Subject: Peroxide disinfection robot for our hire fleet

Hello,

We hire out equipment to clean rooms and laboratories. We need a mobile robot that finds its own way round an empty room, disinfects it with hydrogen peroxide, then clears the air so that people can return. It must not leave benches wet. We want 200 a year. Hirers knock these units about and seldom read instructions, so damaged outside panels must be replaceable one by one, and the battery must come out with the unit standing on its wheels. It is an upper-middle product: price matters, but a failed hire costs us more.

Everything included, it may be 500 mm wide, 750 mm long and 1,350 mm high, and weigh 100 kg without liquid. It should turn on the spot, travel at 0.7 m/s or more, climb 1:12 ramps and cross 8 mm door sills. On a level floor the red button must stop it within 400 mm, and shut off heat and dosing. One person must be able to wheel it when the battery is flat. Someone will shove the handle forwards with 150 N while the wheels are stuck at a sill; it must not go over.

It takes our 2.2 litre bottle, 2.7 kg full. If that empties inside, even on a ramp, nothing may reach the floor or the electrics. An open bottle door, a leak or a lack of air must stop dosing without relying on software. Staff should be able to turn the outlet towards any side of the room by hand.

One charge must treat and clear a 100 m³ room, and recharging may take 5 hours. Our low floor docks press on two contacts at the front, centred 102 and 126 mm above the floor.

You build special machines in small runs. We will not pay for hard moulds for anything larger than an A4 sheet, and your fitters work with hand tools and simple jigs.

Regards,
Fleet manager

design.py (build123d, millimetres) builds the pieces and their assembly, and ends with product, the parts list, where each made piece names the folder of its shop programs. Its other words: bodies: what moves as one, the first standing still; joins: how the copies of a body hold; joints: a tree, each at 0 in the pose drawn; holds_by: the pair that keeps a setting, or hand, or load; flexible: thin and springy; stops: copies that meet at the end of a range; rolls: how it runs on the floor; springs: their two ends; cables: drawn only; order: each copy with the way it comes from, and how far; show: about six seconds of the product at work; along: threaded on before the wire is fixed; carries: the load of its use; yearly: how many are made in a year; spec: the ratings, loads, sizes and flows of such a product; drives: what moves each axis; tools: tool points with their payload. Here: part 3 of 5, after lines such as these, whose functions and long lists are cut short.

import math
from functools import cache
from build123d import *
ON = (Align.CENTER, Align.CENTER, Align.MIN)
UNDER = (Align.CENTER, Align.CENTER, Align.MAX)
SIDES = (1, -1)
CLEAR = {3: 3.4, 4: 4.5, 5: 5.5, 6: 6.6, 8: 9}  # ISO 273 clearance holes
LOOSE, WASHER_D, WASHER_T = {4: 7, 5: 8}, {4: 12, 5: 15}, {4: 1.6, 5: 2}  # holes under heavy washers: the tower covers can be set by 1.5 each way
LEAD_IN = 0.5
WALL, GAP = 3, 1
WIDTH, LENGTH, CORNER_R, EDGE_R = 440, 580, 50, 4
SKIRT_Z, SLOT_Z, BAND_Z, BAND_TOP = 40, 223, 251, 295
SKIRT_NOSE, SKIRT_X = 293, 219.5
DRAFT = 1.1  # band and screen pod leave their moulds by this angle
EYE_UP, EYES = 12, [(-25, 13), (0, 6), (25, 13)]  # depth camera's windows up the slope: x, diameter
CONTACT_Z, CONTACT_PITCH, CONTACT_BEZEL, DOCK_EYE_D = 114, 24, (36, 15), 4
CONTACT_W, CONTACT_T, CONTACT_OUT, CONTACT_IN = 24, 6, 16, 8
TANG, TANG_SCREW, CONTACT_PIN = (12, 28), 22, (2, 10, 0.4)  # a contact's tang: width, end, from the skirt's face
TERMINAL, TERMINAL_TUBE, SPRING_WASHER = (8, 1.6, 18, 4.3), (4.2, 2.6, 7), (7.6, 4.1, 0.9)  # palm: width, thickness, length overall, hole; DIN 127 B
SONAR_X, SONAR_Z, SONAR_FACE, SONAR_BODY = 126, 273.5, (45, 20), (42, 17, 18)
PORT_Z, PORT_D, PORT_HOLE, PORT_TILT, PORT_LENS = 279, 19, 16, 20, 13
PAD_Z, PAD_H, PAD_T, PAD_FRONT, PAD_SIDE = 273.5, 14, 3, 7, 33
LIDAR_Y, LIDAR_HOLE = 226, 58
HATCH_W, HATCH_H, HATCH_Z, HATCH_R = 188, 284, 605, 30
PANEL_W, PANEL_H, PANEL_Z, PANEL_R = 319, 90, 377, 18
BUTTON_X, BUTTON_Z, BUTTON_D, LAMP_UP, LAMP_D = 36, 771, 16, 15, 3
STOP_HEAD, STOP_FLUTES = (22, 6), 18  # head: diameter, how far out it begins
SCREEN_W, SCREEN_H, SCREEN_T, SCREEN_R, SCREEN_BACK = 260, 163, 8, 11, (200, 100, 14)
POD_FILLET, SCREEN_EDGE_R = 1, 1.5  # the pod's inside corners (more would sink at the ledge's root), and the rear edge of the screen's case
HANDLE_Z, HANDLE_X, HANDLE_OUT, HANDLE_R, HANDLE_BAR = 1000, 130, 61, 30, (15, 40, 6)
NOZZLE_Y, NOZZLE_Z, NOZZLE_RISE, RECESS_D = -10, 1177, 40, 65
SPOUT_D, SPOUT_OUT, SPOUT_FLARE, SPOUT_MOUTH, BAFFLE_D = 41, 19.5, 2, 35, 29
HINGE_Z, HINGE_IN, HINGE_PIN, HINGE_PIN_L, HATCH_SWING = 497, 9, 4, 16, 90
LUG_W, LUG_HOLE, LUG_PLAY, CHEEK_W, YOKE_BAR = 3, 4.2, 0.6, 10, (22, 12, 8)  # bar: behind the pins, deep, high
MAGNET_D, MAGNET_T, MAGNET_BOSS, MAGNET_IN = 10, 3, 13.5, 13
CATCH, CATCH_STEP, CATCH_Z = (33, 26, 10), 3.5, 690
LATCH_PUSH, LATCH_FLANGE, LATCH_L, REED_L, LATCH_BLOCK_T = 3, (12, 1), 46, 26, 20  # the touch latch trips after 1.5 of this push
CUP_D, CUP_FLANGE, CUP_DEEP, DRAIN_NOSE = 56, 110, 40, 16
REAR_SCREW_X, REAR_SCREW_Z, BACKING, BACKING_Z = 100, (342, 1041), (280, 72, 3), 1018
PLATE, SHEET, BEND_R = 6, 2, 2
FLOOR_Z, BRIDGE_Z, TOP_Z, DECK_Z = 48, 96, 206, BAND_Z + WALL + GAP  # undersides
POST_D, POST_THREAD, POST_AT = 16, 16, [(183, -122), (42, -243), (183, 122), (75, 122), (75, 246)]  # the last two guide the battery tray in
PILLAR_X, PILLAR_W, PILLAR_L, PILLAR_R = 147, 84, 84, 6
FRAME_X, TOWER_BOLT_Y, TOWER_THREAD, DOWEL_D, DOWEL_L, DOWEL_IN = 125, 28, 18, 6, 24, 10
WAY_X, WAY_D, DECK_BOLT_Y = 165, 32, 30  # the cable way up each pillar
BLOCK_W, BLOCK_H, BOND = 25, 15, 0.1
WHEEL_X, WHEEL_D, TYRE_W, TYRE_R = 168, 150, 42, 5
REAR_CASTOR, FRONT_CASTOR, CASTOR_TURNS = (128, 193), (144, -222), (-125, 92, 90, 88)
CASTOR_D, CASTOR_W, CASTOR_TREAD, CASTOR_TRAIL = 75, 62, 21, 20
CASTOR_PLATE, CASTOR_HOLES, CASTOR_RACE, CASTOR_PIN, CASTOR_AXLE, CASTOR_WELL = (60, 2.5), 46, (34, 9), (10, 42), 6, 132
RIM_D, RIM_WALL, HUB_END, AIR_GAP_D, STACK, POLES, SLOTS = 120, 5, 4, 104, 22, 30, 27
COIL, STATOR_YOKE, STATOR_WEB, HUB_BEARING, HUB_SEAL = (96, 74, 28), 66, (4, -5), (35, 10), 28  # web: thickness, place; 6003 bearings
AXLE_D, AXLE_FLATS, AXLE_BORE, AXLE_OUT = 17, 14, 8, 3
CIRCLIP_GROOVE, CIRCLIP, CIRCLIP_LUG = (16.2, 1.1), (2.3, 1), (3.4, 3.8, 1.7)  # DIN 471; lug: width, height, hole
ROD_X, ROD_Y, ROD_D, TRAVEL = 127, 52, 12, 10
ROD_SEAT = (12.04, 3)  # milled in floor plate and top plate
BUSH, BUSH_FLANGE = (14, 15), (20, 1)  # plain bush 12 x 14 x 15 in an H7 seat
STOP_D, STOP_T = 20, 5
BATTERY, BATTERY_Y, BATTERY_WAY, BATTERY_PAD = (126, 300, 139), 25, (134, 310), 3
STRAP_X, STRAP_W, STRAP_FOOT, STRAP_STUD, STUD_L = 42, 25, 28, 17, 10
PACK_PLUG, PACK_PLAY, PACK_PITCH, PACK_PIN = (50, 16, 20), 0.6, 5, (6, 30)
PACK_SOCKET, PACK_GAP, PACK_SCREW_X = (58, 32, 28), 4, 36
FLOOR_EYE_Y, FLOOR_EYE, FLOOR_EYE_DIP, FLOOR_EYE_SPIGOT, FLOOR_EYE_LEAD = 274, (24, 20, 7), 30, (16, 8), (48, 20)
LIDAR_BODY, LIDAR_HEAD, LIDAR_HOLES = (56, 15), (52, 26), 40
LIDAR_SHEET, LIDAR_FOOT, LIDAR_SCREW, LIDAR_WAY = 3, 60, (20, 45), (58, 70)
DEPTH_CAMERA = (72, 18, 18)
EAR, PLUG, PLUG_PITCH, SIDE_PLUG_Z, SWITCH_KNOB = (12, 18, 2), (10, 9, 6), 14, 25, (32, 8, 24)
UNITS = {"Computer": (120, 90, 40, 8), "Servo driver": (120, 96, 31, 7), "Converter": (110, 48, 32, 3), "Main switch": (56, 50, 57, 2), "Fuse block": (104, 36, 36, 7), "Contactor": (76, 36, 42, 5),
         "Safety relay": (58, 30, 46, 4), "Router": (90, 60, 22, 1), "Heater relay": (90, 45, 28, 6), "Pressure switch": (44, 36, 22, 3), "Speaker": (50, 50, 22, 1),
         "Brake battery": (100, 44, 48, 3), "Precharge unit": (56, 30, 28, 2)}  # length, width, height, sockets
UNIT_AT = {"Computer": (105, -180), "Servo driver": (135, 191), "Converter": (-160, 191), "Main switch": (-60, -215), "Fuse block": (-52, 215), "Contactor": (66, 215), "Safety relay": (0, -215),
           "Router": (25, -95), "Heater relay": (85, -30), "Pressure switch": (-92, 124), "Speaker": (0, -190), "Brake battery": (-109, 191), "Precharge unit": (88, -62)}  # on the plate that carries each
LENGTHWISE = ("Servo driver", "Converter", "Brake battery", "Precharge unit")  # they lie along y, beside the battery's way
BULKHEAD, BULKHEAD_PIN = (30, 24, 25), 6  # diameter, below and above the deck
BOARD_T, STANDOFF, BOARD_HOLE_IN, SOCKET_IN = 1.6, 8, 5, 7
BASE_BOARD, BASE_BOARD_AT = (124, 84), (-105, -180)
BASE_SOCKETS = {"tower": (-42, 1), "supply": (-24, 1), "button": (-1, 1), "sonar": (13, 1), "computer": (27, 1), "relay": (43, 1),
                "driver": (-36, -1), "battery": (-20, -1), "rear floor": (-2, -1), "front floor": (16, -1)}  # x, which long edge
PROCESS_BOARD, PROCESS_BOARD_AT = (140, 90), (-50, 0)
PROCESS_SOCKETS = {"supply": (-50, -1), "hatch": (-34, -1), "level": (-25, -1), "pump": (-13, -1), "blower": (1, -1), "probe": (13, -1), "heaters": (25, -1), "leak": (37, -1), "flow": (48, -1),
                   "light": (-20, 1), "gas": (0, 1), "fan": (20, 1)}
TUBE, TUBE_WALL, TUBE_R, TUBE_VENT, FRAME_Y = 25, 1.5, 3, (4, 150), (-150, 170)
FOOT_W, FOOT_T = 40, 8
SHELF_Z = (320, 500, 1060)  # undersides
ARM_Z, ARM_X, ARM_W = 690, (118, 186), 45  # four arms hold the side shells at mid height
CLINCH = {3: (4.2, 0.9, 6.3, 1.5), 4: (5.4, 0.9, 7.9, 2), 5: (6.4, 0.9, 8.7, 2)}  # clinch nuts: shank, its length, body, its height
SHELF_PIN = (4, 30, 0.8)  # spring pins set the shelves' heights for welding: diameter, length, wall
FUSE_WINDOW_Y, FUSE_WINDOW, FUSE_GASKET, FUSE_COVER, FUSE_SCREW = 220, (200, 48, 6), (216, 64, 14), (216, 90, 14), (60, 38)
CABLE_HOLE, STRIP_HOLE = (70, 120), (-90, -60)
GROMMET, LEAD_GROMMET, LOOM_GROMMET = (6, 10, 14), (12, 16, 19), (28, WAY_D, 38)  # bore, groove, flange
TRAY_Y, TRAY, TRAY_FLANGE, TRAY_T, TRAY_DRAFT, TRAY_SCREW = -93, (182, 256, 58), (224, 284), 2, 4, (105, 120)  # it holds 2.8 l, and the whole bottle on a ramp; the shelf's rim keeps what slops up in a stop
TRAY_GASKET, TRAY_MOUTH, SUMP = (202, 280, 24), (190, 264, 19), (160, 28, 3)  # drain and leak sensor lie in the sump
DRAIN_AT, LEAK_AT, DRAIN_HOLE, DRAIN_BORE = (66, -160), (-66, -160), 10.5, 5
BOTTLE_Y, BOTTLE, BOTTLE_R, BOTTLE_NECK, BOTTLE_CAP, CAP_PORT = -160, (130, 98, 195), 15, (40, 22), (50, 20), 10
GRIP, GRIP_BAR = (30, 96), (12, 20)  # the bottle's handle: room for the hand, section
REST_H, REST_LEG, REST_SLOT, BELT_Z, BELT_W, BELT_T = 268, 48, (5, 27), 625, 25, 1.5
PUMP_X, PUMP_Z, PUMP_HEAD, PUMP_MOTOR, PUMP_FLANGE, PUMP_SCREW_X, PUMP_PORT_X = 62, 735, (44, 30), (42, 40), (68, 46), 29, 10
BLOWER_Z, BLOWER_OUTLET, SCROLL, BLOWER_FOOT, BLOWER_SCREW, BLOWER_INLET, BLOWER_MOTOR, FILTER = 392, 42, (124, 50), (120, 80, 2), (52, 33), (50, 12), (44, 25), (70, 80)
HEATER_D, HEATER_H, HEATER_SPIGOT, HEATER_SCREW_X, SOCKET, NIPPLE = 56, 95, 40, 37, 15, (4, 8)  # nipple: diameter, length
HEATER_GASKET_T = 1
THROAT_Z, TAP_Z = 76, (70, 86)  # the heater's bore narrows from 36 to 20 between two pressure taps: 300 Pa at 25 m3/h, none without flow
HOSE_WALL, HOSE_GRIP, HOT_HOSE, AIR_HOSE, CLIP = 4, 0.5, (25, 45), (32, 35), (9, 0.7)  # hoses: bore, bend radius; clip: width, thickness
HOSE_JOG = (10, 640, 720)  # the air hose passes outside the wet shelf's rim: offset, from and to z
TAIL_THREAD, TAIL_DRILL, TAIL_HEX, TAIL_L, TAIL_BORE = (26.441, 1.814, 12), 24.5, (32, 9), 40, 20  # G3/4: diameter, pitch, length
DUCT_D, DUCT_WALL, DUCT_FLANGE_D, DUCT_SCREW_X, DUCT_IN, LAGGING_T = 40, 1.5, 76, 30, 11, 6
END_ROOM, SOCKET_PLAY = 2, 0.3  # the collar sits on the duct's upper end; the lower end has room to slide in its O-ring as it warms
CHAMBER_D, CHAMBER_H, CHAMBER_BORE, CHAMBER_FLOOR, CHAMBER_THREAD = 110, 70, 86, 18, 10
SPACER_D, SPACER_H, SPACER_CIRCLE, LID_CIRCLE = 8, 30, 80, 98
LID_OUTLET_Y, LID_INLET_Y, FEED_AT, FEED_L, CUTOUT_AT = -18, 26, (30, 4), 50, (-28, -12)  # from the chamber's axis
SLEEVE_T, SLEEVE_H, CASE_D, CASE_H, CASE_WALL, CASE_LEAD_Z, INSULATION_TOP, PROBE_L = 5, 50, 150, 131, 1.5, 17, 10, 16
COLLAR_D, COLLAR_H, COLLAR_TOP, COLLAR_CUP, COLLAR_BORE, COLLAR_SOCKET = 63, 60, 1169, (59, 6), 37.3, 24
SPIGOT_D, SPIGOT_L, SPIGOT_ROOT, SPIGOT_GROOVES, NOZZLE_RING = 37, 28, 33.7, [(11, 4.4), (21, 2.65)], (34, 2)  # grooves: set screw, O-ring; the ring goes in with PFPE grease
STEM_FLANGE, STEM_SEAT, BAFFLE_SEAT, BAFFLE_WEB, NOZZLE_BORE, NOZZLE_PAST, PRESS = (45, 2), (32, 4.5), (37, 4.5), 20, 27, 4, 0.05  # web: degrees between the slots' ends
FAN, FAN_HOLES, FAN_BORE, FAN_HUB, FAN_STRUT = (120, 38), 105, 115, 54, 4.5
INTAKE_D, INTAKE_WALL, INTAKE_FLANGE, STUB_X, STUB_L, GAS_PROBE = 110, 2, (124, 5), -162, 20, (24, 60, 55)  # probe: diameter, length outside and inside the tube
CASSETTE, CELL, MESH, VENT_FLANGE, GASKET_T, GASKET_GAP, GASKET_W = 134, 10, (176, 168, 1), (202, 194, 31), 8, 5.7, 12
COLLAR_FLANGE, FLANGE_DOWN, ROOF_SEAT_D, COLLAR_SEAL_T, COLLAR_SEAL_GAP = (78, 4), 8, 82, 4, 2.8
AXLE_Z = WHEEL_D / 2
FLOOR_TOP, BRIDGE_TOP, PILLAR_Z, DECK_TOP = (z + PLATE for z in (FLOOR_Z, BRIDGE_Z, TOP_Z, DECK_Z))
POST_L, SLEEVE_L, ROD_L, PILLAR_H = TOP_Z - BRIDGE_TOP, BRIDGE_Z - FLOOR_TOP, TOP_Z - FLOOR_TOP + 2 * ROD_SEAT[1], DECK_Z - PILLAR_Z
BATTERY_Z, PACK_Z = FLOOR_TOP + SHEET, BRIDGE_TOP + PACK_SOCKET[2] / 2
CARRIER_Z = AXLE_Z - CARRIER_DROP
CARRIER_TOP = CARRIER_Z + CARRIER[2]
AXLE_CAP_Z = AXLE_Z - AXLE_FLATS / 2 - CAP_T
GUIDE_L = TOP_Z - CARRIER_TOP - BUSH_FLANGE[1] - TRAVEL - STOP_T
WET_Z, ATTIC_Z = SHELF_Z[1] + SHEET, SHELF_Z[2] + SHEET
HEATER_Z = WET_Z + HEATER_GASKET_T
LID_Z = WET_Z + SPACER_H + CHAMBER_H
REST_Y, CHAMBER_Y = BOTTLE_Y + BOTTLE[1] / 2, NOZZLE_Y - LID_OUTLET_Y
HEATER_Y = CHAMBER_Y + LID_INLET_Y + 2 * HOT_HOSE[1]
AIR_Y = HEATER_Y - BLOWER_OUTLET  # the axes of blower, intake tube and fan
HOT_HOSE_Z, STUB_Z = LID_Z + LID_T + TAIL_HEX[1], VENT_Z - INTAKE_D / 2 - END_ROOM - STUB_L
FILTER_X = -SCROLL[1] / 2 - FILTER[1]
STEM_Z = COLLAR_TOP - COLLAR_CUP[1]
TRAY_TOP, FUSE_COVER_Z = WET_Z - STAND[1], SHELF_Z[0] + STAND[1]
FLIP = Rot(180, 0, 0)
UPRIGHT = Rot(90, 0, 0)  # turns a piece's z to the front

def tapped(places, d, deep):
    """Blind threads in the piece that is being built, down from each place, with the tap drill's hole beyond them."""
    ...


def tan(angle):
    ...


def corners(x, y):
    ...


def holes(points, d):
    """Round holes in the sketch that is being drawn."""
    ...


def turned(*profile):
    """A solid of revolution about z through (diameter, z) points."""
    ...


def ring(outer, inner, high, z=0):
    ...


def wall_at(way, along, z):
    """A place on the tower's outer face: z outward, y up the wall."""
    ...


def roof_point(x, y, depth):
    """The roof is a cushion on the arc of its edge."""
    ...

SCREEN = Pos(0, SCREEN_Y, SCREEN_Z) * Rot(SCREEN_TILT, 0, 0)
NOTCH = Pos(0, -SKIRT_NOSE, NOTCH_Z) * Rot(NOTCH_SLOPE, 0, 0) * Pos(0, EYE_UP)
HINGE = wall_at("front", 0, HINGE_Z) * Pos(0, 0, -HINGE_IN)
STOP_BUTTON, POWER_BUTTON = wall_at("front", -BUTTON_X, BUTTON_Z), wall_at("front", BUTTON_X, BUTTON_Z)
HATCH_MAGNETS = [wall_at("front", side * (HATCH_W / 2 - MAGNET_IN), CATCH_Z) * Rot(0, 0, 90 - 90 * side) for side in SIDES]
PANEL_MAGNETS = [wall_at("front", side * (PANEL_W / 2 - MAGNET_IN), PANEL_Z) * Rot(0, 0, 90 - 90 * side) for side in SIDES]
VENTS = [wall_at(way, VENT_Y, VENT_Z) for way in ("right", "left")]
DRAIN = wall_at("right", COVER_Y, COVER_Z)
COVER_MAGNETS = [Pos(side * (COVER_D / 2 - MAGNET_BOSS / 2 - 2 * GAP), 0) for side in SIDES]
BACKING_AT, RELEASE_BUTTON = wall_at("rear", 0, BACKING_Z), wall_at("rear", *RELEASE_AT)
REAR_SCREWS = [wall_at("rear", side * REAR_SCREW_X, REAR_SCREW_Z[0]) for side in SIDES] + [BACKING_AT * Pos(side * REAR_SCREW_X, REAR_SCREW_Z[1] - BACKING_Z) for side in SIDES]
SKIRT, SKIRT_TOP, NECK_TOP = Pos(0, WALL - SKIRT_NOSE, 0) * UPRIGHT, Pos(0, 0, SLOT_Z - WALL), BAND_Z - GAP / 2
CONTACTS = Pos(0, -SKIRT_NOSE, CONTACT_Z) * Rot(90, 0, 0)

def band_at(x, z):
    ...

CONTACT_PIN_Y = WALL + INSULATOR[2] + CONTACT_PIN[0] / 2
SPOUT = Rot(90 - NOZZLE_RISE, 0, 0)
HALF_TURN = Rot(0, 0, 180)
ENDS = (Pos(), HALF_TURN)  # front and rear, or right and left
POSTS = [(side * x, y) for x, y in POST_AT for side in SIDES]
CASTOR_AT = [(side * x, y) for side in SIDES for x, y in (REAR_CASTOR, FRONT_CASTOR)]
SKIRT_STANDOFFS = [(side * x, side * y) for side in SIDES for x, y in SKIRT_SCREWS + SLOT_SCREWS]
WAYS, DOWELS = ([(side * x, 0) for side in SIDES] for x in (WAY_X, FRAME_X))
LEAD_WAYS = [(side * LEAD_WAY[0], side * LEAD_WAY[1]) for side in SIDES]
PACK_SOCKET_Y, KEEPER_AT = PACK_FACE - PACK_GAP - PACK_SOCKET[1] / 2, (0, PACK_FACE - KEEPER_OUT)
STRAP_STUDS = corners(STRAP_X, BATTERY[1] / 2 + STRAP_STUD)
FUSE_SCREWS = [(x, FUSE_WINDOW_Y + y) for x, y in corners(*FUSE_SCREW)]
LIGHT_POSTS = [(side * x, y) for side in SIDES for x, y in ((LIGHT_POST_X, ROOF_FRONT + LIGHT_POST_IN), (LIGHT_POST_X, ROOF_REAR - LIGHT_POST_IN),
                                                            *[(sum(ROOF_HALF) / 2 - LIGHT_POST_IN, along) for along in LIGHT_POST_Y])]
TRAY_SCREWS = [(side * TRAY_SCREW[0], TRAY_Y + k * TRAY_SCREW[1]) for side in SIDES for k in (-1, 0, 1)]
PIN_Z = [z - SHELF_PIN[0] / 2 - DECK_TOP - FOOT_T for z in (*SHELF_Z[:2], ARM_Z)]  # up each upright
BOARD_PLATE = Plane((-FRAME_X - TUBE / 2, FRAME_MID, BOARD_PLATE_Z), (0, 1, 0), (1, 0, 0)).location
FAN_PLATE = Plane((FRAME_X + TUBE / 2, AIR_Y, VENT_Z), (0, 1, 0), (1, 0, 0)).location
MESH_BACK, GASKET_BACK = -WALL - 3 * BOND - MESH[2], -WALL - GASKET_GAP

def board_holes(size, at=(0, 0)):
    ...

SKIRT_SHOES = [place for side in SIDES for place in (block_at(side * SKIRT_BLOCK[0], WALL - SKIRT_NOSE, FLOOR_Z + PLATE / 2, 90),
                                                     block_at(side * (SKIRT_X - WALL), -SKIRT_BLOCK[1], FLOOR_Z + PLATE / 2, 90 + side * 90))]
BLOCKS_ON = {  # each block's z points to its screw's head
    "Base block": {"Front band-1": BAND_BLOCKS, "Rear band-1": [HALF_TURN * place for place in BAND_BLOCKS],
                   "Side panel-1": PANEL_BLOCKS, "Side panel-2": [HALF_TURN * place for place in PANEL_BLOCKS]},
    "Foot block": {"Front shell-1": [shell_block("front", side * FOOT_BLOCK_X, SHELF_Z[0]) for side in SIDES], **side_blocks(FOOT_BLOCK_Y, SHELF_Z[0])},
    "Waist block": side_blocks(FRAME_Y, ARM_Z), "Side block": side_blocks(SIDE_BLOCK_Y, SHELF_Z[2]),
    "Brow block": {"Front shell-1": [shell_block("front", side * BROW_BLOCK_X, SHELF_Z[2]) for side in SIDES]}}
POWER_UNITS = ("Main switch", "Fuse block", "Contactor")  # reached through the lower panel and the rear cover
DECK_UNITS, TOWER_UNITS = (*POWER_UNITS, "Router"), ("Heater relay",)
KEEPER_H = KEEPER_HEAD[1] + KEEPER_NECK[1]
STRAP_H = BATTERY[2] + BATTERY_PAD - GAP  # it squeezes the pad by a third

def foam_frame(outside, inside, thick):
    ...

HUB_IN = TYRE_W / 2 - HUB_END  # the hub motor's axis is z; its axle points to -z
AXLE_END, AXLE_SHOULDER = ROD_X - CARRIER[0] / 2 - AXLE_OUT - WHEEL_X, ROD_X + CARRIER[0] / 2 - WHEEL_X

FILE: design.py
def make_tyre():
    with BuildPart() as tyre:
        Cylinder(WHEEL_D / 2, TYRE_W)
        fillet(tyre.edges().filter_by(GeomType.CIRCLE), TYRE_R)
        Hole(RIM_D / 2)
    return tyre.part


CASTOR_HUB = Pos(CASTOR_TRAIL, 0, CASTOR_D / 2 - BRIDGE_Z)


def make_castor_mount():
    with BuildPart() as mount:
        with BuildSketch():
            RectangleRounded(CASTOR_PLATE[0], CASTOR_PLATE[0], EDGE_R)
            holes(corners(CASTOR_HOLES / 2, CASTOR_HOLES / 2), CLEAR[5])
        extrude(amount=-CASTOR_PLATE[1])
        for d, long in (CASTOR_RACE, CASTOR_PIN):
            Cylinder(d / 2, long, align=UNDER)
    return mount.part


def make_castor_hood():
    web = CASTOR_W - 2 * CASTOR_TREAD - 0.6
    with BuildPart() as hood:
        with Locations(CASTOR_HUB * Rot(90, 0, 0)):
            Cylinder(CASTOR_D / 2 - PLATE, web)
            Cylinder(CASTOR_AXLE / 2, CASTOR_W - 2 * EDGE_R)
        with Locations((0, 0, -CASTOR_RACE[1] - 0.2)):
            Cylinder(web / 2 - 0.1, CASTOR_PIN[1], align=UNDER)
        Cylinder(CASTOR_PIN[0] / 2 + 0.1, CASTOR_PIN[1] + 0.2, align=UNDER, mode=Mode.SUBTRACT)
    return hood.part


def make_castor_wheel():
    with BuildPart() as wheel:
        with Locations((0, 0, CASTOR_W / 2)):
            Cylinder(CASTOR_D / 2, CASTOR_TREAD, align=UNDER)
        fillet(wheel.edges().filter_by(GeomType.CIRCLE), WALL)
        add(ring(CASTOR_D - 2 * PLATE - WALL, 3 * CASTOR_AXLE, WALL, (CASTOR_W - WALL) / 2), mode=Mode.SUBTRACT)
        Cylinder(CASTOR_AXLE / 2 + 0.1, CASTOR_W - 2 * EDGE_R + 0.2, mode=Mode.SUBTRACT)
    return wheel.part


def make_guide_rod():
    with BuildPart() as rod:
        Cylinder(ROD_D / 2, ROD_L, align=ON)
        chamfer(rod.edges().filter_by(GeomType.CIRCLE), LEAD_IN)
        tapped([Pos(0, 0, ROD_L), FLIP], 6, POST_THREAD)
    return rod.part


def make_bush():
    bore, seat, foot = ROD_D + 0.06, BUSH[0] + 0.06, BUSH_FLANGE[1] - BUSH[1]
    return turned((bore, foot), (BUSH[0] - 1, foot), (seat, foot + 1), (seat, 0), (BUSH_FLANGE[0], 0), BUSH_FLANGE, (bore, BUSH_FLANGE[1]))


def make_battery():  # its poles lie sunk in the plug, which finds the socket as the pack slides home
    with BuildPart() as battery:
        Box(*BATTERY, align=ON)
        fillet(battery.edges(), WALL)
        with Locations((0, -(BATTERY[1] + PACK_PLUG[1]) / 2, PACK_Z - BATTERY_Z)):
            Box(*PACK_PLUG)
            chamfer(battery.edges().group_by(Axis.Y)[0], WALL)
            with Locations(*[Pos(side * PACK_PITCH, -PACK_PLUG[1] / 2) * UPRIGHT for side in SIDES]):
                Hole(PACK_PIN[0] / 2, PACK_PLUG[1] - WALL)
    return battery.part


def make_battery_socket():
    wide, long, high = PACK_PLUG
    with BuildPart() as socket:
        with BuildSketch():
            RectangleRounded(2 * PACK_SCREW_X + EAR[0], EAR[1], WALL)
            holes([(side * PACK_SCREW_X, 0) for side in SIDES], CLEAR[4])
        extrude(amount=EAR[2])
        Box(*PACK_SOCKET, align=ON)
        with Locations((0, (PACK_SOCKET[1] - long) / 2 + PACK_GAP - GAP, PACK_SOCKET[2] / 2)):
            Box(wide + PACK_PLAY, long, high + PACK_PLAY, mode=Mode.SUBTRACT)
            chamfer(socket.faces().sort_by(Axis.Y)[-1].inner_wires()[0].edges(), SHEET)
            with Locations(*[Pos(side * PACK_PITCH, 0) * UPRIGHT for side in SIDES]):
                Hole(PACK_PIN[0] / 2)
    return socket.part


def make_floor_sensor():  # under the band, its window looks down over the skirt's nose: from 8 to 52 degrees, at the floor from 190 ahead on
    wide, long, high = FLOOR_EYE
    with BuildPart() as sensor:
        with BuildSketch(Plane.YZ):
            Polygon((-long / 2, 0), (high * tan(FLOOR_EYE_DIP) - long / 2, -high), (long / 2, -high), (long / 2, 0), align=None)
        extrude(amount=wide / 2, both=True)
        with BuildSketch():
            SlotOverall(*FLOOR_EYE_SPIGOT)
        extrude(amount=WALL)
    return sensor.part


def make_ring_terminal():
    (wide, thick, long, hole), (tube, bore, barrel) = TERMINAL, TERMINAL_TUBE
    end = long - wide / 2
    with BuildPart() as terminal:
        with BuildSketch():
            Circle(wide / 2)
            Polygon((0, -wide / 2), (wide / 2, -wide / 2), (end - barrel + GAP, -GAP), (end - barrel + GAP, GAP), (wide / 2, wide / 2), (0, wide / 2), align=None)
            holes([(0, 0)], hole)
        extrude(amount=thick)
        with Locations(Pos(end, 0, tube / 2 + BOND) * Rot(0, 90, 0)):
            Cylinder(tube / 2, barrel, align=UNDER)
            Cylinder(bore / 2, barrel - 2 * GAP, align=UNDER, mode=Mode.SUBTRACT)
    return terminal.part


def unit_socket(name, which):
    """A socket's foot on a cased unit: on its top, or on the side that a power unit turns to the deck's middle."""
    _, wide, high, count = UNITS[name]
    x, end = (which - (count - 1) / 2) * PLUG_PITCH, math.copysign(1, UNIT_AT[name][1])
    return Pos(x, -end * wide / 2, SIDE_PLUG_Z) * Rot(end * 90, 0, 0) if name in POWER_UNITS else Pos(x, 0, high)


def boxed_unit(name, sealed=False):
    """A cased unit with two ears, cooling slots unless it is sealed, and a row of keyed sockets."""
    long, wide, high, sockets = UNITS[name]
    with BuildPart() as unit:
        with BuildSketch():
            RectangleRounded(long, wide, WALL)
        extrude(amount=high)
        if not sealed:
            with Locations(*[(0, side * y, high) for y in range(PLUG[0], wide // 2 - WALL, PLATE) for side in SIDES]):
                Box(long - 4 * WALL, WALL, 2 * WALL, mode=Mode.SUBTRACT)
        with BuildSketch():
            RectangleRounded(long + 2 * EAR[0], EAR[1], WALL)
            holes([(side * (long + EAR[0]) / 2, 0) for side in SIDES], CLEAR[4])
        extrude(amount=EAR[2])
        with Locations(*[unit_socket(name, k) for k in range(sockets)]):
            Box(*PLUG, align=ON)
    return unit.part


def make_main_switch():
    with BuildPart() as switch:
        add(boxed_unit("Main switch", sealed=True))
        with Locations((0, 0, UNITS["Main switch"][2])):
            Cylinder(SWITCH_KNOB[0] / 2 + GAP, SWITCH_KNOB[1], align=ON)
            Box(*SWITCH_KNOB, align=ON)
    return switch.part


def make_lidar():
    with BuildPart() as lidar:
        with BuildSketch():
            RectangleRounded(LIDAR_BODY[0], LIDAR_BODY[0], PLATE)
        extrude(amount=LIDAR_BODY[1])
        Cylinder(LIDAR_HEAD[0] / 2, LIDAR_BODY[1] + LIDAR_HEAD[1], align=ON)
        fillet(lidar.edges().sort_by(Axis.Z)[-1], WALL)
        tapped([Pos(x, y) * FLIP for x, y in corners(LIDAR_HOLES / 2, LIDAR_HOLES / 2)], 3, PLATE)
    return lidar.part


def make_depth_camera():
    with BuildPart() as camera:
        Box(*DEPTH_CAMERA, align=UNDER)
        for x, d in EYES:
            with Locations((x, 0)):
                Cylinder(d / 2 - 0.3, WALL - GAP / 2, align=ON)
    return camera.part


def make_tower_connector():
    with BuildPart() as connector:
        with BuildSketch():
            SlotOverall(2 * DECK_BOLT_Y + POST_D, BULKHEAD[0] + PLATE, rotation=90)
            holes([(0, side * DECK_BOLT_Y) for side in SIDES], CLEAR[6])
        extrude(amount=SHEET)
        with Locations((0, 0, -BULKHEAD[1])):
            Cylinder(BULKHEAD[0] / 2, BULKHEAD[1] + BULKHEAD[2], align=ON)
    return connector.part


def make_screen():
    with BuildPart() as screen:
        with BuildSketch():
            RectangleRounded(SCREEN_W, SCREEN_H, SCREEN_R)
        extrude(amount=-SCREEN_T)
        chamfer(screen.edges().group_by(Axis.Z)[-1], LEAD_IN)
        fillet(screen.edges().group_by(Axis.Z)[0], SCREEN_EDGE_R)
        Box(*SCREEN_BACK[:2], SCREEN_T + SCREEN_BACK[2], align=UNDER)
    return screen.part


BUTTON_DEEP = 34


def make_stop_button():
    head, neck = STOP_HEAD
    with BuildPart() as button:
        add(turned((0, -BUTTON_DEEP), (14, -BUTTON_DEEP), (14, -14), (BUTTON_D, -14), (BUTTON_D, 0), (21, 0), (21, 4), (17, 4), (17, neck), (head, neck), (head, 12), (19, 13.5), (0, 14)))
        with Locations((0, 0, neck)):
            with PolarLocations((head + GAP) / 2, STOP_FLUTES):
                Cylinder(GAP, head, align=ON, mode=Mode.SUBTRACT)
    return button.part


def make_power_button():
    return turned((0, -BUTTON_DEEP), (14, -BUTTON_DEEP), (14, -14), (BUTTON_D, -14), (BUTTON_D, 0), (19, 0), (19, 1), (17, 2), (13, 2), (13, 1), (11, 1), (11, 2.3), (0, 2.3))


def make_status_lamp():
    return turned((0, -WALL - 2), (LAMP_D + 2, -WALL - 2), (LAMP_D + 2, -WALL - BOND), (LAMP_D, -WALL - BOND), (LAMP_D, 0), (0, GAP / 2))


def hex_nut(d, flats, high=WALL):
    with BuildPart() as nut:
        with BuildSketch():
            RegularPolygon(flats / 2, 6, major_radius=False)
            holes([(0, 0)], d)
        extrude(amount=high)
    return nut.part


DRAIN_L = 22


def make_drain_fitting():
    return turned((DRAIN_BORE, -DRAIN_L), (7, -DRAIN_L), (7, -10), (10, -10), (10, 0), (16, 0), (16, 1.5), (DRAIN_BORE, 1.5))


def make_drain_spout():  # it is pulled out of its grommet with 250 of hose, and unplugged over a vessel
    neck = LEAD_GROMMET[0] + 0.6
    return turned((DRAIN_BORE, -DRAIN_L), (7, -DRAIN_L), (7, -10), (neck, -5), (neck, GAP), (18, GAP), (18, 4), (10, 4), (10, DRAIN_NOSE), (DRAIN_BORE, DRAIN_NOSE))


def make_drain_plug():
    return turned((0, -11), (DRAIN_BORE - 1, -11), (DRAIN_BORE + 0.8, -8), (DRAIN_BORE + 0.8, 0), (10, 0), (10, 12), (14, 14), (14, 17), (0, 17))


def make_leak_sensor():
    return turned((0, -DRAIN_L), (8, -DRAIN_L), (8, -10), (10, -10), (10, 0), (16, 0), (16, 1.5), (6, 1.5), (0, 4.5))


def make_bottle():
    with BuildPart() as bottle:
        with BuildSketch(Plane.YZ):
            with Locations((-BOTTLE[1] / 2, BOTTLE[2] / 2)):
                RectangleRounded(2 * (GRIP[0] + GRIP_BAR[0]), GRIP[1] + 2 * GRIP_BAR[0], 2 * GRIP_BAR[0])
                RectangleRounded(2 * GRIP[0], GRIP[1], GRIP_BAR[0], mode=Mode.SUBTRACT)
        extrude(amount=GRIP_BAR[1] / 2, both=True)
        for wall, mode in ((0, Mode.ADD), (1.5, Mode.SUBTRACT)):
            with BuildPart(mode=mode) as body:
                with Locations((0, 0, BOTTLE[2] / 2)):
                    Box(*[size - 2 * wall for size in BOTTLE])
                    fillet(body.edges(), BOTTLE_R - wall)
                    Cylinder(BOTTLE_NECK[0] / 2 - wall, BOTTLE[2] / 2 + BOTTLE_NECK[1], align=ON)
    return bottle.part


def make_bottle_cap():
    with BuildPart() as cap:
        with Locations((0, 0, WALL)):
            Cylinder(BOTTLE_CAP[0] / 2, BOTTLE_CAP[1], align=UNDER)
        Cylinder(BOTTLE_NECK[0] / 2, BOTTLE_CAP[1], align=UNDER, mode=Mode.SUBTRACT)
        with Locations(*[(side * CAP_PORT, 0, CAP_PORT) for side in SIDES]):  # suction lance and level switch
            Cylinder(WALL, BOTTLE[2] + BOTTLE_NECK[1] + EDGE_R, align=UNDER)
        with Locations((CAP_PORT, 0)):
            Hole(WALL / 2)
    return cap.part


def make_bottle_strap():
    with BuildPart() as strap:
        with BuildSketch():
            for out, mode in ((BELT_T, Mode.ADD), (0, Mode.SUBTRACT)):
                with BuildSketch(mode=mode) as loop:
                    with Locations((0, SHEET / 2)):
                        Rectangle(BOTTLE[0] + 2 * out, BOTTLE[1] + SHEET + 2 * out)
                    fillet(loop.vertices().group_by(Axis.Y)[0], BOTTLE_R + out)
        extrude(amount=BELT_W / 2, both=True)
    return strap.part


def make_pump_body():
    with BuildPart() as pump:
        with BuildSketch():
            RectangleRounded(PUMP_MOTOR[0], PUMP_MOTOR[0], EDGE_R)
        extrude(amount=-PUMP_MOTOR[1])
        with BuildSketch():
            RectangleRounded(*PUMP_FLANGE, EDGE_R)
            holes([(side * PUMP_SCREW_X, 0) for side in SIDES], CLEAR[4])
        extrude(amount=SHEET)
        Cylinder(PUMP_HEAD[0] / 2, PUMP_HEAD[1], align=ON)
        with Locations(*[Pos(side * PUMP_PORT_X, 0, PUMP_HEAD[1] / 2) * Rot(-90, 0, 0) for side in SIDES]):
            Cylinder(WALL, PUMP_HEAD[1], align=ON)
        with Locations((0, 0, PUMP_HEAD[1])):
            Hole(PUMP_HEAD[0] / 2 - EDGE_R, PUMP_HEAD[1] - PLATE)
            Hole(2.55, PUMP_HEAD[1] + PUMP_MOTOR[1] / 2)
    return pump.part


def make_pump_rotor():
    reach, roller = PUMP_HEAD[0] / 2 - EDGE_R - SHEET, 5
    with BuildPart() as rotor:
        with Locations((0, 0, PLATE + 0.2)):
            Cylinder(reach - GAP, WALL, align=ON)
            Cylinder(2.5, PUMP_MOTOR[1] / 2, align=UNDER)
            with PolarLocations(reach - roller, 3):
                Cylinder(roller, PUMP_HEAD[1] - 2 * PLATE, align=ON)
    return rotor.part


def make_blower_housing():
    outlet = HEATER_Z - HEATER_SPIGOT + SOCKET - BLOWER_Z
    foot = SHELF_Z[0] + SHEET - BLOWER_Z
    with BuildPart() as housing:
        with BuildSketch(Plane.ZX.offset(foot)):
            RectangleRounded(BLOWER_FOOT[1], BLOWER_FOOT[0], EDGE_R)
            holes(corners(*BLOWER_SCREW[::-1]), CLEAR[4])
        extrude(amount=BLOWER_FOOT[2])
        Box(SCROLL[0] / 2, -foot, SCROLL[1], align=(Align.CENTER, Align.MAX, Align.CENTER))
        Cylinder(SCROLL[0] / 2, SCROLL[1])
        Cylinder(BLOWER_INLET[0] / 2, SCROLL[1] / 2 + BLOWER_INLET[1], align=ON)
        Cylinder(BLOWER_MOTOR[0] / 2, SCROLL[1] / 2 + BLOWER_MOTOR[1], align=UNDER)
        with Locations(Pos(-BLOWER_OUTLET, outlet) * Rot(-90, 0, 0)):
            Cylinder(DUCT_D / 2 + WALL, outlet, align=UNDER)
            Cylinder(DUCT_D / 2 + 0.05, SOCKET, align=UNDER, mode=Mode.SUBTRACT)
            Cylinder(DUCT_D / 2 - SHEET, outlet - WALL, align=UNDER, mode=Mode.SUBTRACT)
        Cylinder(SCROLL[0] / 2 - WALL, SCROLL[1] - 2 * WALL, mode=Mode.SUBTRACT)
        Cylinder(BLOWER_INLET[0] / 2 - WALL, SCROLL[1], align=ON, mode=Mode.SUBTRACT)
        Cylinder(WALL + 0.05, SCROLL[1] / 2 + BLOWER_MOTOR[1] - WALL, align=UNDER, mode=Mode.SUBTRACT)
    return housing.part


def make_blower_impeller():
    tip, eye = SCROLL[0] / 2 - 4 * WALL, BLOWER_INLET[0] / 2
    with BuildPart() as impeller:
        with Locations((0, 0, WALL + GAP - SCROLL[1] / 2)):
            Cylinder(tip, SHEET, align=ON)
            Cylinder(WALL, BLOWER_MOTOR[1] + GAP - 0.2, align=UNDER)
            with PolarLocations((tip + eye) / 2 - GAP, 11):
                Box(tip - eye, SHEET, SCROLL[1] - 4 * WALL, rotation=(0, 0, -30), align=ON)
    return impeller.part


def make_air_filter():
    long, bore = FILTER[1], AIR_HOSE[0] - 2 * INTAKE_WALL
    return turned((BLOWER_INLET[0], 0), (FILTER[0], 0), FILTER, (AIR_HOSE[0], long), (AIR_HOSE[0], long + STUB_L), (bore, long + STUB_L), (bore, long - WALL), (BLOWER_INLET[0], long - WALL))


def make_air_hose():  # it starts at the filter
    (jog, low, high), out = HOSE_JOG, FILTER_X - STUB_X
    with BuildPart() as hose:
        with BuildLine(Plane.YZ):
            FilletPolyline((0, 0), (0, out + jog), (low - BLOWER_Z, out + jog), (high - BLOWER_Z, out), (STUB_Z + STUB_L - BLOWER_Z, out), radius=AIR_HOSE[1])
        with BuildSketch():
            Circle(AIR_HOSE[0] / 2 + HOSE_WALL)
            Circle(AIR_HOSE[0] / 2 - HOSE_GRIP, mode=Mode.SUBTRACT)
        sweep()
    return hose.part


def make_hot_hose():  # it starts at the chamber's hose tail
    (bore, radius), rise = HOT_HOSE, TAIL_L + END_ROOM
    with BuildPart() as hose:
        with BuildLine(Plane.YZ):
            Line((0, 0), (0, rise))
            ThreePointArc((0, rise), (radius, rise + radius), (2 * radius, rise))
            Line((2 * radius, rise), (2 * radius, HEATER_Z + HEATER_H - HOT_HOSE_Z))
        with BuildSketch():
            Circle(bore / 2 + HOSE_WALL)
            Circle(bore / 2 - HOSE_GRIP, mode=Mode.SUBTRACT)
        sweep()
    return hose.part


def hose_clip(bore):
    (wide, thick), inner = CLIP, bore + 2 * (HOSE_WALL - HOSE_GRIP)
    with BuildPart() as clip:
        Cylinder(inner / 2 + thick, wide)
        with Locations(Pos((inner + wide) / 2, 0) * UPRIGHT):  # worm
            Cylinder(wide / 2 - 0.2, 2 * wide)
        Hole(inner / 2)
    return clip.part


def make_hose_tail():
    with BuildPart() as tail:
        with BuildSketch():
            RegularPolygon(TAIL_HEX[0] / 2, 6, major_radius=False)
        extrude(amount=TAIL_HEX[1])
        Cylinder(HOT_HOSE[0] / 2, TAIL_HEX[1] + TAIL_L, align=ON)
        Cylinder(TAIL_THREAD[0] / 2, TAIL_THREAD[2], align=UNDER)
        chamfer(tail.edges().group_by(Axis.Z)[0] + tail.edges().group_by(Axis.Z)[-1], 2 * LEAD_IN)
        Hole(TAIL_BORE / 2)
    return tail.part


def make_gas_probe():
    (d, outside, inside), stem = GAS_PROBE, LEAD_GROMMET[0] + 0.6
    return turned((0, -inside), (stem - 2, -inside), (stem, 2 - inside), (stem, 0), (d, 0), (d, outside), (0, outside))


def make_air_heater():
    with BuildPart() as heater:
        with BuildSketch():
            SlotOverall(2 * HEATER_SCREW_X + POST_D, HEATER_D + SHEET)
            holes([(side * HEATER_SCREW_X, 0) for side in SIDES], CLEAR[4])
        extrude(amount=SHEET)
        Cylinder(HEATER_D / 2, HEATER_H, align=ON)
        Cylinder(DUCT_D / 2, HEATER_SPIGOT, align=UNDER)
        Cylinder(HOT_HOSE[0] / 2, HEATER_H + TAIL_L, align=ON)
        chamfer(heater.edges().sort_by(Axis.Z)[-1], 2 * LEAD_IN)
        with Locations(*[Pos(0, 0, z) * Rot(0, -90, 0) for z in TAP_Z]):
            Cylinder(NIPPLE[0] / 2, HEATER_D / 2 + NIPPLE[1], align=ON)
        Hole(TAIL_BORE / 2)
        Hole(DUCT_D / 2 - SHEET, THROAT_Z)
        with Locations((0, 0, HEATER_H / 2 - SOCKET / 2)):
            with GridLocations(DUCT_D / 3, 0, 2, 1):  # PTC plates
                Box(SHEET, DUCT_D, HEATER_H / 2)
    return heater.part


def make_heater_gasket():  # keeps what slops about in the pan from running down past the heater
    with BuildPart() as gasket:
        with BuildSketch():
            SlotOverall(2 * HEATER_SCREW_X + POST_D, HEATER_D + SHEET)
            holes([(0, 0)], DUCT_D + 2 * GAP)
            holes([(side * HEATER_SCREW_X, 0) for side in SIDES], CLEAR[4])
        extrude(amount=HEATER_GASKET_T)
    return gasket.part


def make_heating_sleeve():
    return ring(CHAMBER_D + 2 * SLEEVE_T, CHAMBER_D, SLEEVE_H)


def make_insulation():
    outer, inner, under = CASE_D - 2 * CASE_WALL - GAP, CHAMBER_D + 2 * SLEEVE_T + 2 * GAP, CASE_H - INSULATION_TOP
    with BuildPart() as hood:
        add(turned((inner, 0), (outer, 0), (outer, CASE_H), (0, CASE_H), (0, under), (inner, under)))
        with BuildSketch(Plane.XY.offset(under)):
            with Locations((0, (LID_OUTLET_Y + LID_INLET_Y) / 2)):
                SlotCenterToCenter(LID_INLET_Y - LID_OUTLET_Y, DUCT_D + GAP, rotation=90)
            with Locations(FEED_AT):
                Circle(PLATE)
        extrude(amount=INSULATION_TOP, mode=Mode.SUBTRACT)
        with Locations((-outer / 2, 0)):  # way for the leads
            Box(outer - inner + PLATE, LEAD_GROMMET[2] + 2 * GAP, SPACER_H, align=ON, mode=Mode.SUBTRACT)
    return hood.part


def make_duct_lagging():
    return ring(DUCT_D + 2 * LAGGING_T, DUCT_D - GAP, SHELF_Z[2] - WALL - WET_Z - CASE_H)


def grommet(bore, groove, flange, panel=SHEET):
    return turned((bore, -GAP), (flange, -GAP), (flange, 0), (groove, 0), (groove, panel), (flange, panel), (flange, panel + GAP), (bore, panel + GAP))


def make_chamber_probe():
    return turned((0, -CHAMBER_THREAD + 2), (6, -CHAMBER_THREAD + 2), (6, 0), (10, 0), (10, 5), (5, 5), (5, PROBE_L), (0, PROBE_L))


FITTING_H = 16


def make_feed_needle():
    return turned((1.5, -FEED_L), (3, -FEED_L), (3, -7), (5, -7), (5, 0), (9, 0), (9, FITTING_H), (1.5, FITTING_H))


def make_thermal_cutout():
    return turned((0, -7), (4, -7), (4, 0), (FITTING_H, 0), (FITTING_H, FITTING_H), (0, FITTING_H))


def make_fan_frame():
    with BuildPart() as frame:
        with BuildSketch():
            RectangleRounded(FAN[0], FAN[0], PLATE)
            holes([(0, 0)], FAN_BORE)
            holes(corners(FAN_HOLES / 2, FAN_HOLES / 2), CLEAR[4])
        extrude(amount=FAN[1])
        Cylinder(FAN_HUB / 2, FAN_STRUT, align=ON)
        Cylinder(WALL, FAN[1] - 2 * PLATE, align=ON)
        for angle in (0, 90):
            Box(FAN_BORE + GAP, FAN_STRUT, FAN_STRUT, rotation=(0, 0, angle), align=ON)
    return frame.part


def make_fan_rotor():
    high = FAN[1] - FAN_STRUT - GAP
    with BuildPart() as rotor:
        with Locations((0, 0, FAN_STRUT + 0.3 + high / 2)):
            with PolarLocations(FAN_BORE / 3, 7):
                Box(FAN_BORE / 3, high + PLATE, WALL / 2, rotation=(45, 0, 0))
            Cylinder(FAN_HUB / 2, high)
            Cylinder(FAN_BORE / 2 - WALL / 2, high, mode=Mode.INTERSECT)
        Cylinder(WALL + 0.05, FAN[1] - 2 * PLATE + 0.3, align=ON, mode=Mode.SUBTRACT)
    return rotor.part


def make_catalyst():
    outlet = Plane(FAN_PLATE.inverse() * VENTS[0]).offset(GASKET_BACK)
    with BuildPart() as cassette:
        with BuildSketch(Plane.XY.offset(SHEET)):
            RectangleRounded(CASSETTE, CASSETTE, PLATE)
        extrude(amount=CASSETTE / 2)
        split(bisect_by=outlet, keep=Keep.BOTTOM)
        with BuildSketch(outlet):
            RectangleRounded(*VENT_FLANGE)
        extrude(amount=-SHEET)
        with BuildSketch():
            with Locations(*[place for place in HexLocations(CELL / 2 + LEAD_IN, 11, 11) if place.position.length < (FAN_BORE - CELL) / 2]):
                RegularPolygon(CELL / 2, 6, major_radius=False)
        extrude(amount=CASSETTE / 2, mode=Mode.SUBTRACT)
        tapped([Pos(x, y, SHEET) * FLIP for x, y in corners(FAN_HOLES / 2, FAN_HOLES / 2)], 4, POST_THREAD)
    return cassette.part


GASKET_WINDOW = (VENT_FLANGE[0] - 2 * GASKET_W, VENT_FLANGE[1] - 2 * GASKET_W, VENT_FLANGE[2] - GASKET_W)


def make_vent_gasket():  # it goes round the whole vent and its mesh
    return foam_frame(VENT_FLANGE, GASKET_WINDOW, GASKET_T)


def make_vent_mesh():
    with BuildPart() as mesh:
        with BuildSketch():
            RectangleRounded(*MESH[:2], PANEL_R)
        extrude(amount=MESH[2])
    return mesh.part


def cartridge(long, *tip):
    """A flanged unit for a 10 bore; z = 0 is the face of the hatch's magnet."""
    flange, seat = LATCH_FLANGE[0], -LATCH_PUSH - LATCH_FLANGE[1]
    return turned((0, -long), (MAGNET_D, -long), (MAGNET_D, seat), (flange, seat), (flange, -LATCH_PUSH), *tip)


def make_touch_latch():  # latched; its plunger springs out by 12 when tripped
    return cartridge(LATCH_L, (8, -LATCH_PUSH), (8, 0), (0, 0))


def make_reed_switch():
    return cartridge(REED_L, (0, -LATCH_PUSH))


def make_magnet():
    with BuildPart() as magnet:
        Cylinder(MAGNET_D / 2, MAGNET_T, align=ON)
    return magnet.part


def o_ring(bore, cord):
    with BuildPart() as seal:
        Torus((bore + cord) / 2, cord / 2)
    return seal.part


def dowel_pin(d, long):
    with BuildPart() as pin:
        Cylinder(d / 2, long, align=ON)
        chamfer(pin.edges().filter_by(GeomType.CIRCLE), d / 10)
    return pin.part


def spring_pin(d, long, wall):
    with BuildPart() as pin:
        add(dowel_pin(d, long))
        Hole(d / 2 - wall)
        with Locations((0, -d / 2)):
            Box(GAP / 2, d, long, align=ON, mode=Mode.SUBTRACT)
    return pin.part


def heavy_washer(d):
    return ring(WASHER_D[d], d + 0.3, WASHER_T[d])


def clinch_nut(d):
    shank, deep, body, high = CLINCH[d]
    return turned((d, -deep), (shank, -deep), (shank, 0), (body, 0), (body, high), (d, high))


def make_stud():
    return turned((0, 0), (4, 0), (4, STUD_L - LEAD_IN), (4 - 2 * LEAD_IN, STUD_L), (0, STUD_L))


def standoff(d, flats, high):
    with BuildPart() as piece:
        with BuildSketch():
            RegularPolygon(flats / 2, 6, major_radius=False)
        extrude(amount=high)
        Cylinder(d / 2, 5, align=UNDER)
        with Locations((0, 0, high)):
            Hole(d / 2, 6)
    return piece.part


HEADS = {"ISO4762": {3: (5.5, 3, 2.5), 4: (7, 4, 3), 6: (10, 6, 5), 8: (13, 8, 6)}, "ISO7380": {4: (7.6, 2.2, 2.5), 5: (9.5, 2.75, 3), 6: (10.5, 3.3, 4)},
         "ISO4026": {4: (4, 0, 2)}, "ISO10642": {4: (8.96, 0, 2.5)}}  # head's diameter and height, key

SCREWS = {"M3x6 screw": "ISO4762", "M3x8 screw": "ISO4762", "M4x8 screw": "ISO7380", "M4x10 screw": "ISO7380", "M4x12 screw": "ISO7380", "M4x20 screw": "ISO4762",
          "M4x25 screw": "ISO4762", "M4x40 screw": "ISO4762", "M4x55 screw": "ISO4762", "M4x10 set screw": "ISO4026", "M5x8 screw": "ISO7380", "M5x12 screw": "ISO7380", "M6x16 screw": "ISO7380",
          "M6x20 screw": "ISO7380", "M6x25 screw": "ISO4762", "M6x65 screw": "ISO4762", "M8x20 screw": "ISO4762", "M8x30 screw": "ISO4762", "M4x8 countersunk screw": "ISO10642"}


def screw(name):
    d, long = map(int, name.split()[0][1:].split("x"))
    head, high, key = HEADS[SCREWS[name]][d]
    crown = {"ISO4762": [(head, 0), (head, 0.9 * high), (0.9 * head, high)], "ISO7380": [(head, 0), (head, 0.15 * high), (0.85 * head, 0.55 * high), (1.25 * key, high)], "ISO4026": [], "ISO10642": [(head, 0)]}
    neck = (d - head) / 2 if SCREWS[name] == "ISO10642" else 0
    with BuildPart() as piece:
        add(turned((0, -long), (0.8 * d, -long), (d, d / 10 - long), (d, neck), *crown[SCREWS[name]], (0, high)))
        with BuildSketch(Plane.XY.offset(high)):
            RegularPolygon(key / 2, 6, major_radius=False)
        extrude(amount=-0.6 * key, mode=Mode.SUBTRACT)
    return piece.part


# ---------------------------------------------------------------- the places of all copies, by piece and use

def level(points, z, way=Pos()):
    return [Pos(x, y, z) * way for x, y in points]


def both_ends(places):
    return {k: [end * place for place in places] for k, end in enumerate(ENDS)}


def by_end(points, z, way=Pos()):
    return {end: level([point for point in points if point[1] * sign > 0], z, way) for end, sign in (("front", -1), ("rear", 1))}


HUB = Plane((WHEEL_X, 0, AXLE_Z), (0, 1, 0), (1, 0, 0)).location
HUB_FIXED, HUB_TURNING = ("Hub axle", "Hub stator", "Hub winding", "Hub encoder", "Hub brake"), ("Hub rotor", "Hub magnets", "Brake lining", "Hub cover", "Hub pole ring", "Hub seal", "Tyre", "Hub bearing")
RIGHT_RODS = [(ROD_X, side * ROD_Y) for side in SIDES]
CASTORS = level(CASTOR_AT, BRIDGE_Z)
HOODS = [place * Rot(0, 0, turn) for place, turn in zip(CASTORS, CASTOR_TURNS)]
LIDAR, PACK, PACK_SOCKET_AT = Pos(0, -LIDAR_Y, TOP_Z), Pos(0, BATTERY_Y, BATTERY_Z), Pos(0, PACK_SOCKET_Y, BRIDGE_TOP)
CHARGE_CONTACTS = [Pos(0, -SKIRT_NOSE, CONTACT_Z) * Rot(0, turn, 0) * Pos(0, 0, (CONTACT_PITCH - CONTACT_T) / 2) for turn in (0, 180)]
TERMINALS = [place * Pos(0, TANG_SCREW, CONTACT_T) for place in CHARGE_CONTACTS]
UNIT_PLATE = {**{name: BOARD_PLATE if name in TOWER_UNITS else Pos(0, 0, DECK_TOP if name in DECK_UNITS else BRIDGE_TOP) for name in UNITS},
              "Pressure switch": Pos(0, 0, WET_Z), "Precharge unit": Pos(0, 0, FLOOR_TOP), "Speaker": Pos(0, 0, BRIDGE_Z) * Rot(0, 180, 0)}
BOARDS = {"Base board": (Pos(*BASE_BOARD_AT, BRIDGE_TOP + STANDOFF), BASE_BOARD, BASE_SOCKETS), "Process board": (BOARD_PLATE * Pos(*PROCESS_BOARD_AT, STANDOFF), PROCESS_BOARD, PROCESS_SOCKETS)}
PUMP, BLOWER, FAN_AT = Pos(PUMP_X, REST_Y, PUMP_Z) * UPRIGHT, Plane((0, AIR_Y, BLOWER_Z), (0, -1, 0), (-1, 0, 0)).location, FAN_PLATE * FLIP
CHAMBER, LID, NOZZLE, COLLAR = Pos(0, CHAMBER_Y, WET_Z + SPACER_H), Pos(0, CHAMBER_Y, LID_Z), Pos(0, NOZZLE_Y, NOZZLE_Z), Pos(0, NOZZLE_Y, COLLAR_TOP)
CASE, HEATER, STEM = Pos(0, CHAMBER_Y, WET_Z), Pos(0, HEATER_Y, HEATER_Z), Pos(0, NOZZLE_Y, STEM_Z)
TRAY_FLOOR = TRAY_TOP - TRAY[2] - SUMP[2]
CAP = Pos(0, BOTTLE_Y, WET_Z + BOTTLE[2] + BOTTLE_NECK[1])
CUP_FLOOR = DRAIN * Pos(0, 0, -BOND - CUP_DEEP)
UPRIGHTS = [Pos(side * FRAME_X, y, DECK_TOP + FOOT_T) for side in SIDES for y in FRAME_Y]
CATCHES = [place * Pos(0, 0, -BOND) for place in HATCH_MAGNETS + PANEL_MAGNETS]
REAR_WASHERS = REAR_SCREWS[:2] + [place * Pos(0, 0, 1.5 * BOND) for place in REAR_SCREWS[2:]]
MAGNET_SEAT = -WALL - CATCH_STEP
INSIDE = Pos(0, 0, -WALL) * FLIP  # from a cover's outer face to its inner one
SEAM_STRIPS = {"Right front strip": "Front shell", "Left front strip": "Front shell", "Right rear strip": "Right shell", "Left rear strip": "Left shell"}
AS_BUILT = ("Front shell", "Right shell", "Left shell", "Rear cover", "Roof", "Light ring", "LED strip", "Lap strip", "Rim seal", "Roof seat", "Screen pod", "Hatch", "Front band",
            "Front saddle", "Rear saddle", "Light shelf", *SEAM_STRIPS)

PLACES = {
    **{name: Pos() for name in AS_BUILT},
    "Front skirt": SKIRT, "Front skirt top": SKIRT_TOP, "Camera pocket": NOTCH, "Rear skirt": HALF_TURN * SKIRT, "Rear skirt top": HALF_TURN * SKIRT_TOP,
    "Rear band": HALF_TURN, "Lower panel": wall_at("front", 0, PANEL_Z) * Pos(0, 0, -WALL - BOND),
    "Side panel": both_ends([Plane((SKIRT_X - WALL, 0, (SKIRT_Z + BAND_TOP) / 2), (0, 1, 0), (1, 0, 0)).location]),
    "Corner pad": both_ends([Plane((side * (WIDTH / 2 - (BAND_TOP - PAD_Z) * tan(DRAFT)), band_at(0, PAD_Z).position.Y, PAD_Z), (0, -1, 0), (side, 0, 0)).location for side in SIDES]),
    "Sonar": both_ends([band_at(side * SONAR_X, SONAR_Z) for side in SIDES]),
    "Camera bezel": band_at(0, PORT_Z), "Dock camera": band_at(0, PORT_Z), "Depth camera": NOTCH * Pos(0, 0, -WALL), "Contact insulator": CONTACTS,
    "Charge contact": CHARGE_CONTACTS, "Contact pin": [place * Pos(0, CONTACT_PIN_Y, (CONTACT_T - CONTACT_PIN[1]) / 2) for place in CHARGE_CONTACTS],
    "Ring terminal": TERMINALS, "Spring washer": [place * Pos(0, 0, TERMINAL[1]) for place in TERMINALS],
    "Skirt shoe": both_ends(SKIRT_SHOES), "Slot cover": both_ends([SKIRT_TOP]), "Skirt standoff": level(SKIRT_STANDOFFS, PILLAR_Z),
    "Light post": [Plane(roof_point(x, y, 2 * WALL + 2 * BOND), z_dir=roof_point(x, y, WALL) - roof_point(x, y, 0)).location for x, y in LIGHT_POSTS],
    "Screen": SCREEN, "Stop button": STOP_BUTTON, "Power button": POWER_BUTTON, "Status lamp": POWER_BUTTON * Pos(0, LAMP_UP),
    "Release button": RELEASE_BUTTON, "Button nut": [place * INSIDE for place in (STOP_BUTTON, POWER_BUTTON, RELEASE_BUTTON)],
    "Hatch yoke": HINGE, "Hinge pin": [HINGE * Pos(side * (HATCH_W / 2 + CHEEK_W - HINGE_PIN_L), 0) * Rot(0, side * 90, 0) for side in SIDES],
    "Latch block": CATCHES[:2], "Touch latch": CATCHES[0] * Pos(0, 0, MAGNET_SEAT), "Reed switch": CATCHES[1] * Pos(0, 0, MAGNET_SEAT),
    "Catch block": CATCHES[2:], "Round cover": DRAIN * Pos(0, 0, -BOND), "Drain cup": DRAIN * Pos(0, 0, -BOND),
    "Magnet": {"hatch": [place * Pos(0, 0, MAGNET_SEAT) for place in CATCHES[:2]], "panel": [place * Pos(0, 0, -WALL - MAGNET_T) for place in CATCHES[2:]],
               "cover": [DRAIN * place * Pos(0, 0, MAGNET_SEAT - BOND) for place in COVER_MAGNETS], "catch": [place * Pos(0, 0, -WALL - 2 * MAGNET_T) for place in CATCHES[2:]],
               "cup": [DRAIN * place * Pos(0, 0, MAGNET_SEAT - BOND - MAGNET_T) for place in COVER_MAGNETS]},
    "Vent mesh": [place * Pos(0, 0, MESH_BACK) for place in VENTS], "Vent gasket": [place * Pos(0, 0, GASKET_BACK) for place in VENTS],
    "Handle": BACKING_AT * Pos(0, HANDLE_Z - BACKING_Z, 2 * BOND), "Handle plate": BACKING_AT * Pos(0, 0, -WALL - BACKING[2]),
    "Nozzle": NOZZLE * SPOUT, "Nozzle baffle": NOZZLE * SPOUT * Pos(0, 0, SPOUT_OUT - BAFFLE_SEAT[1]), "Nozzle stem": STEM, "Nozzle O-ring": STEM * Pos(0, 0, -SPIGOT_GROOVES[1][0]),
    "Nozzle collar": COLLAR, "Collar seal": COLLAR * Pos(0, 0, -FLANGE_DOWN),
    **BLOCKS_ON,
    "Floor plate": Pos(0, 0, FLOOR_Z), "Front bridge": Pos(0, 0, BRIDGE_Z), "Rear bridge": [Pos(0, 0, BRIDGE_Z), Pos(0, 0, BRIDGE_TOP) * Rot(0, 180, 0)],
    "Top plate": Pos(0, 0, TOP_Z), "Deck": Pos(0, 0, DECK_Z),
    "Post": level(POSTS, BRIDGE_TOP), "Post sleeve": level(POSTS, FLOOR_TOP), "Pillar": both_ends([Pos(PILLAR_X, 0, PILLAR_Z)]),
    "Dowel": {"top": level(DOWELS, DECK_Z - DOWEL_IN), "foot": level(DOWELS, PILLAR_Z + DOWEL_IN, FLIP)},
    **{name: both_ends([HUB]) for name in HUB_FIXED + HUB_TURNING[:-1]},
    "Hub bearing": both_ends([HUB * Pos(0, 0, z) for z in (-HUB_IN, HUB_IN - HUB_BEARING[1])]),
    "Wheel carrier": both_ends([Pos(ROD_X, 0, CARRIER_Z)]), "Axle cap": both_ends([Pos(ROD_X, 0, AXLE_CAP_Z)]), "Axle circlip": both_ends([HUB * Pos(0, 0, AXLE_END + AXLE_OUT - CIRCLIP[1])]),
    "Bush": both_ends(level(RIGHT_RODS, CARRIER_TOP) + level(RIGHT_RODS, CARRIER_Z, FLIP)), "Guide rod": both_ends(level(RIGHT_RODS, FLOOR_TOP - ROD_SEAT[1])),
    "Spring": both_ends(level(RIGHT_RODS, CARRIER_TOP)), "Spring guide": both_ends(level(RIGHT_RODS, TOP_Z, FLIP)),
    "Stop ring": {use: [end * place for end in ENDS for place in level(RIGHT_RODS, z)] for use, z in (("down", FLOOR_TOP), ("up", TOP_Z - GUIDE_L - STOP_T))},
    "Castor mount": {k: [place] for k, place in enumerate(CASTORS)}, "Castor hood": {k: [place] for k, place in enumerate(HOODS)},
    "Castor wheel": {k: [place * CASTOR_HUB * Rot(side * 90, 0, 0) for side in SIDES] for k, place in enumerate(HOODS)},
    "Battery tray": PACK * Pos(0, 0, -SHEET), "Battery": PACK, "Tray keeper": Pos(*KEEPER_AT, FLOOR_TOP + KEEPER_H) * FLIP,
    **{name: [PACK * Pos(side * STRAP_X, 0, z) for side in SIDES] for name, z in (("Battery pad", BATTERY[2]), ("Battery strap", STRAP_H))},
    **{name: [PACK * place for place in level(STRAP_STUDS, z)] for name, z in (("M4 stud", -SHEET), ("M4 nut", SHEET))},
    "Battery socket": PACK_SOCKET_AT, "Battery contact": level([(side * PACK_PITCH, PACK_SOCKET_Y - PACK_SOCKET[1] / 2) for side in SIDES], PACK_Z, Rot(-90, 0, 0)),
    "Plate grommet": {"top": level(LEAD_WAYS, TOP_Z), "deck": level(LEAD_WAYS, DECK_Z)}, "Floor sensor": both_ends([Pos(0, -FLOOR_EYE_Y, BAND_Z)]),
    "Lidar": both_ends([LIDAR]), "Lidar bracket": both_ends([LIDAR * Pos(0, 0, -LIDAR_SHEET)]), "Tower connector": level(WAYS, DECK_TOP),
    **{name: UNIT_PLATE[name] * Pos(UNIT_AT[name]) * Rot(0, 0, 90 * (name in LENGTHWISE)) for name in UNITS},
    **{name: place for name, (place, _, _) in BOARDS.items()},
    "Standoff": {name: [place * hole for hole in level(board_holes(size), -STANDOFF)] for name, (place, size, _) in BOARDS.items()},
    "Frame foot": level(DOWELS, DECK_TOP), "Upright": UPRIGHTS,
    "Shelf pin": {k: [place * Pos(0, SHELF_PIN[1] / 2, z) * UPRIGHT for place in UPRIGHTS] for k, z in enumerate(PIN_Z)},
    "Bottom shelf": Pos(0, 0, SHELF_Z[0]), "Wet shelf": Pos(0, 0, SHELF_Z[1]), "Top shelf": Pos(0, 0, SHELF_Z[2]), "Board plate": BOARD_PLATE * Pos(0, 0, -SHEET), "Fan plate": FAN_PLATE,
    "Cover arm": [Pos(0, y, ARM_Z) * end for end in ENDS for y in FRAME_Y], "Cable collar": Pos(*CABLE_HOLE, WET_Z),
    "Fuse gasket": Pos(0, FUSE_WINDOW_Y, SHELF_Z[0] + SHEET), "Fuse cover": Pos(0, FUSE_WINDOW_Y, FUSE_COVER_Z), "Switch seal": Pos(*UNIT_AT["Main switch"], DECK_TOP + UNITS["Main switch"][2]),
    "Clinch standoff": {"Bottom shelf": level(FUSE_SCREWS, SHELF_Z[0]), "Wet shelf": level(TRAY_SCREWS, WET_Z, FLIP)},
    "M3 clinch nut": {"Board plate": [BOARD_PLATE * place for place in level(board_holes(PROCESS_BOARD, PROCESS_BOARD_AT), -SHEET, FLIP)]},
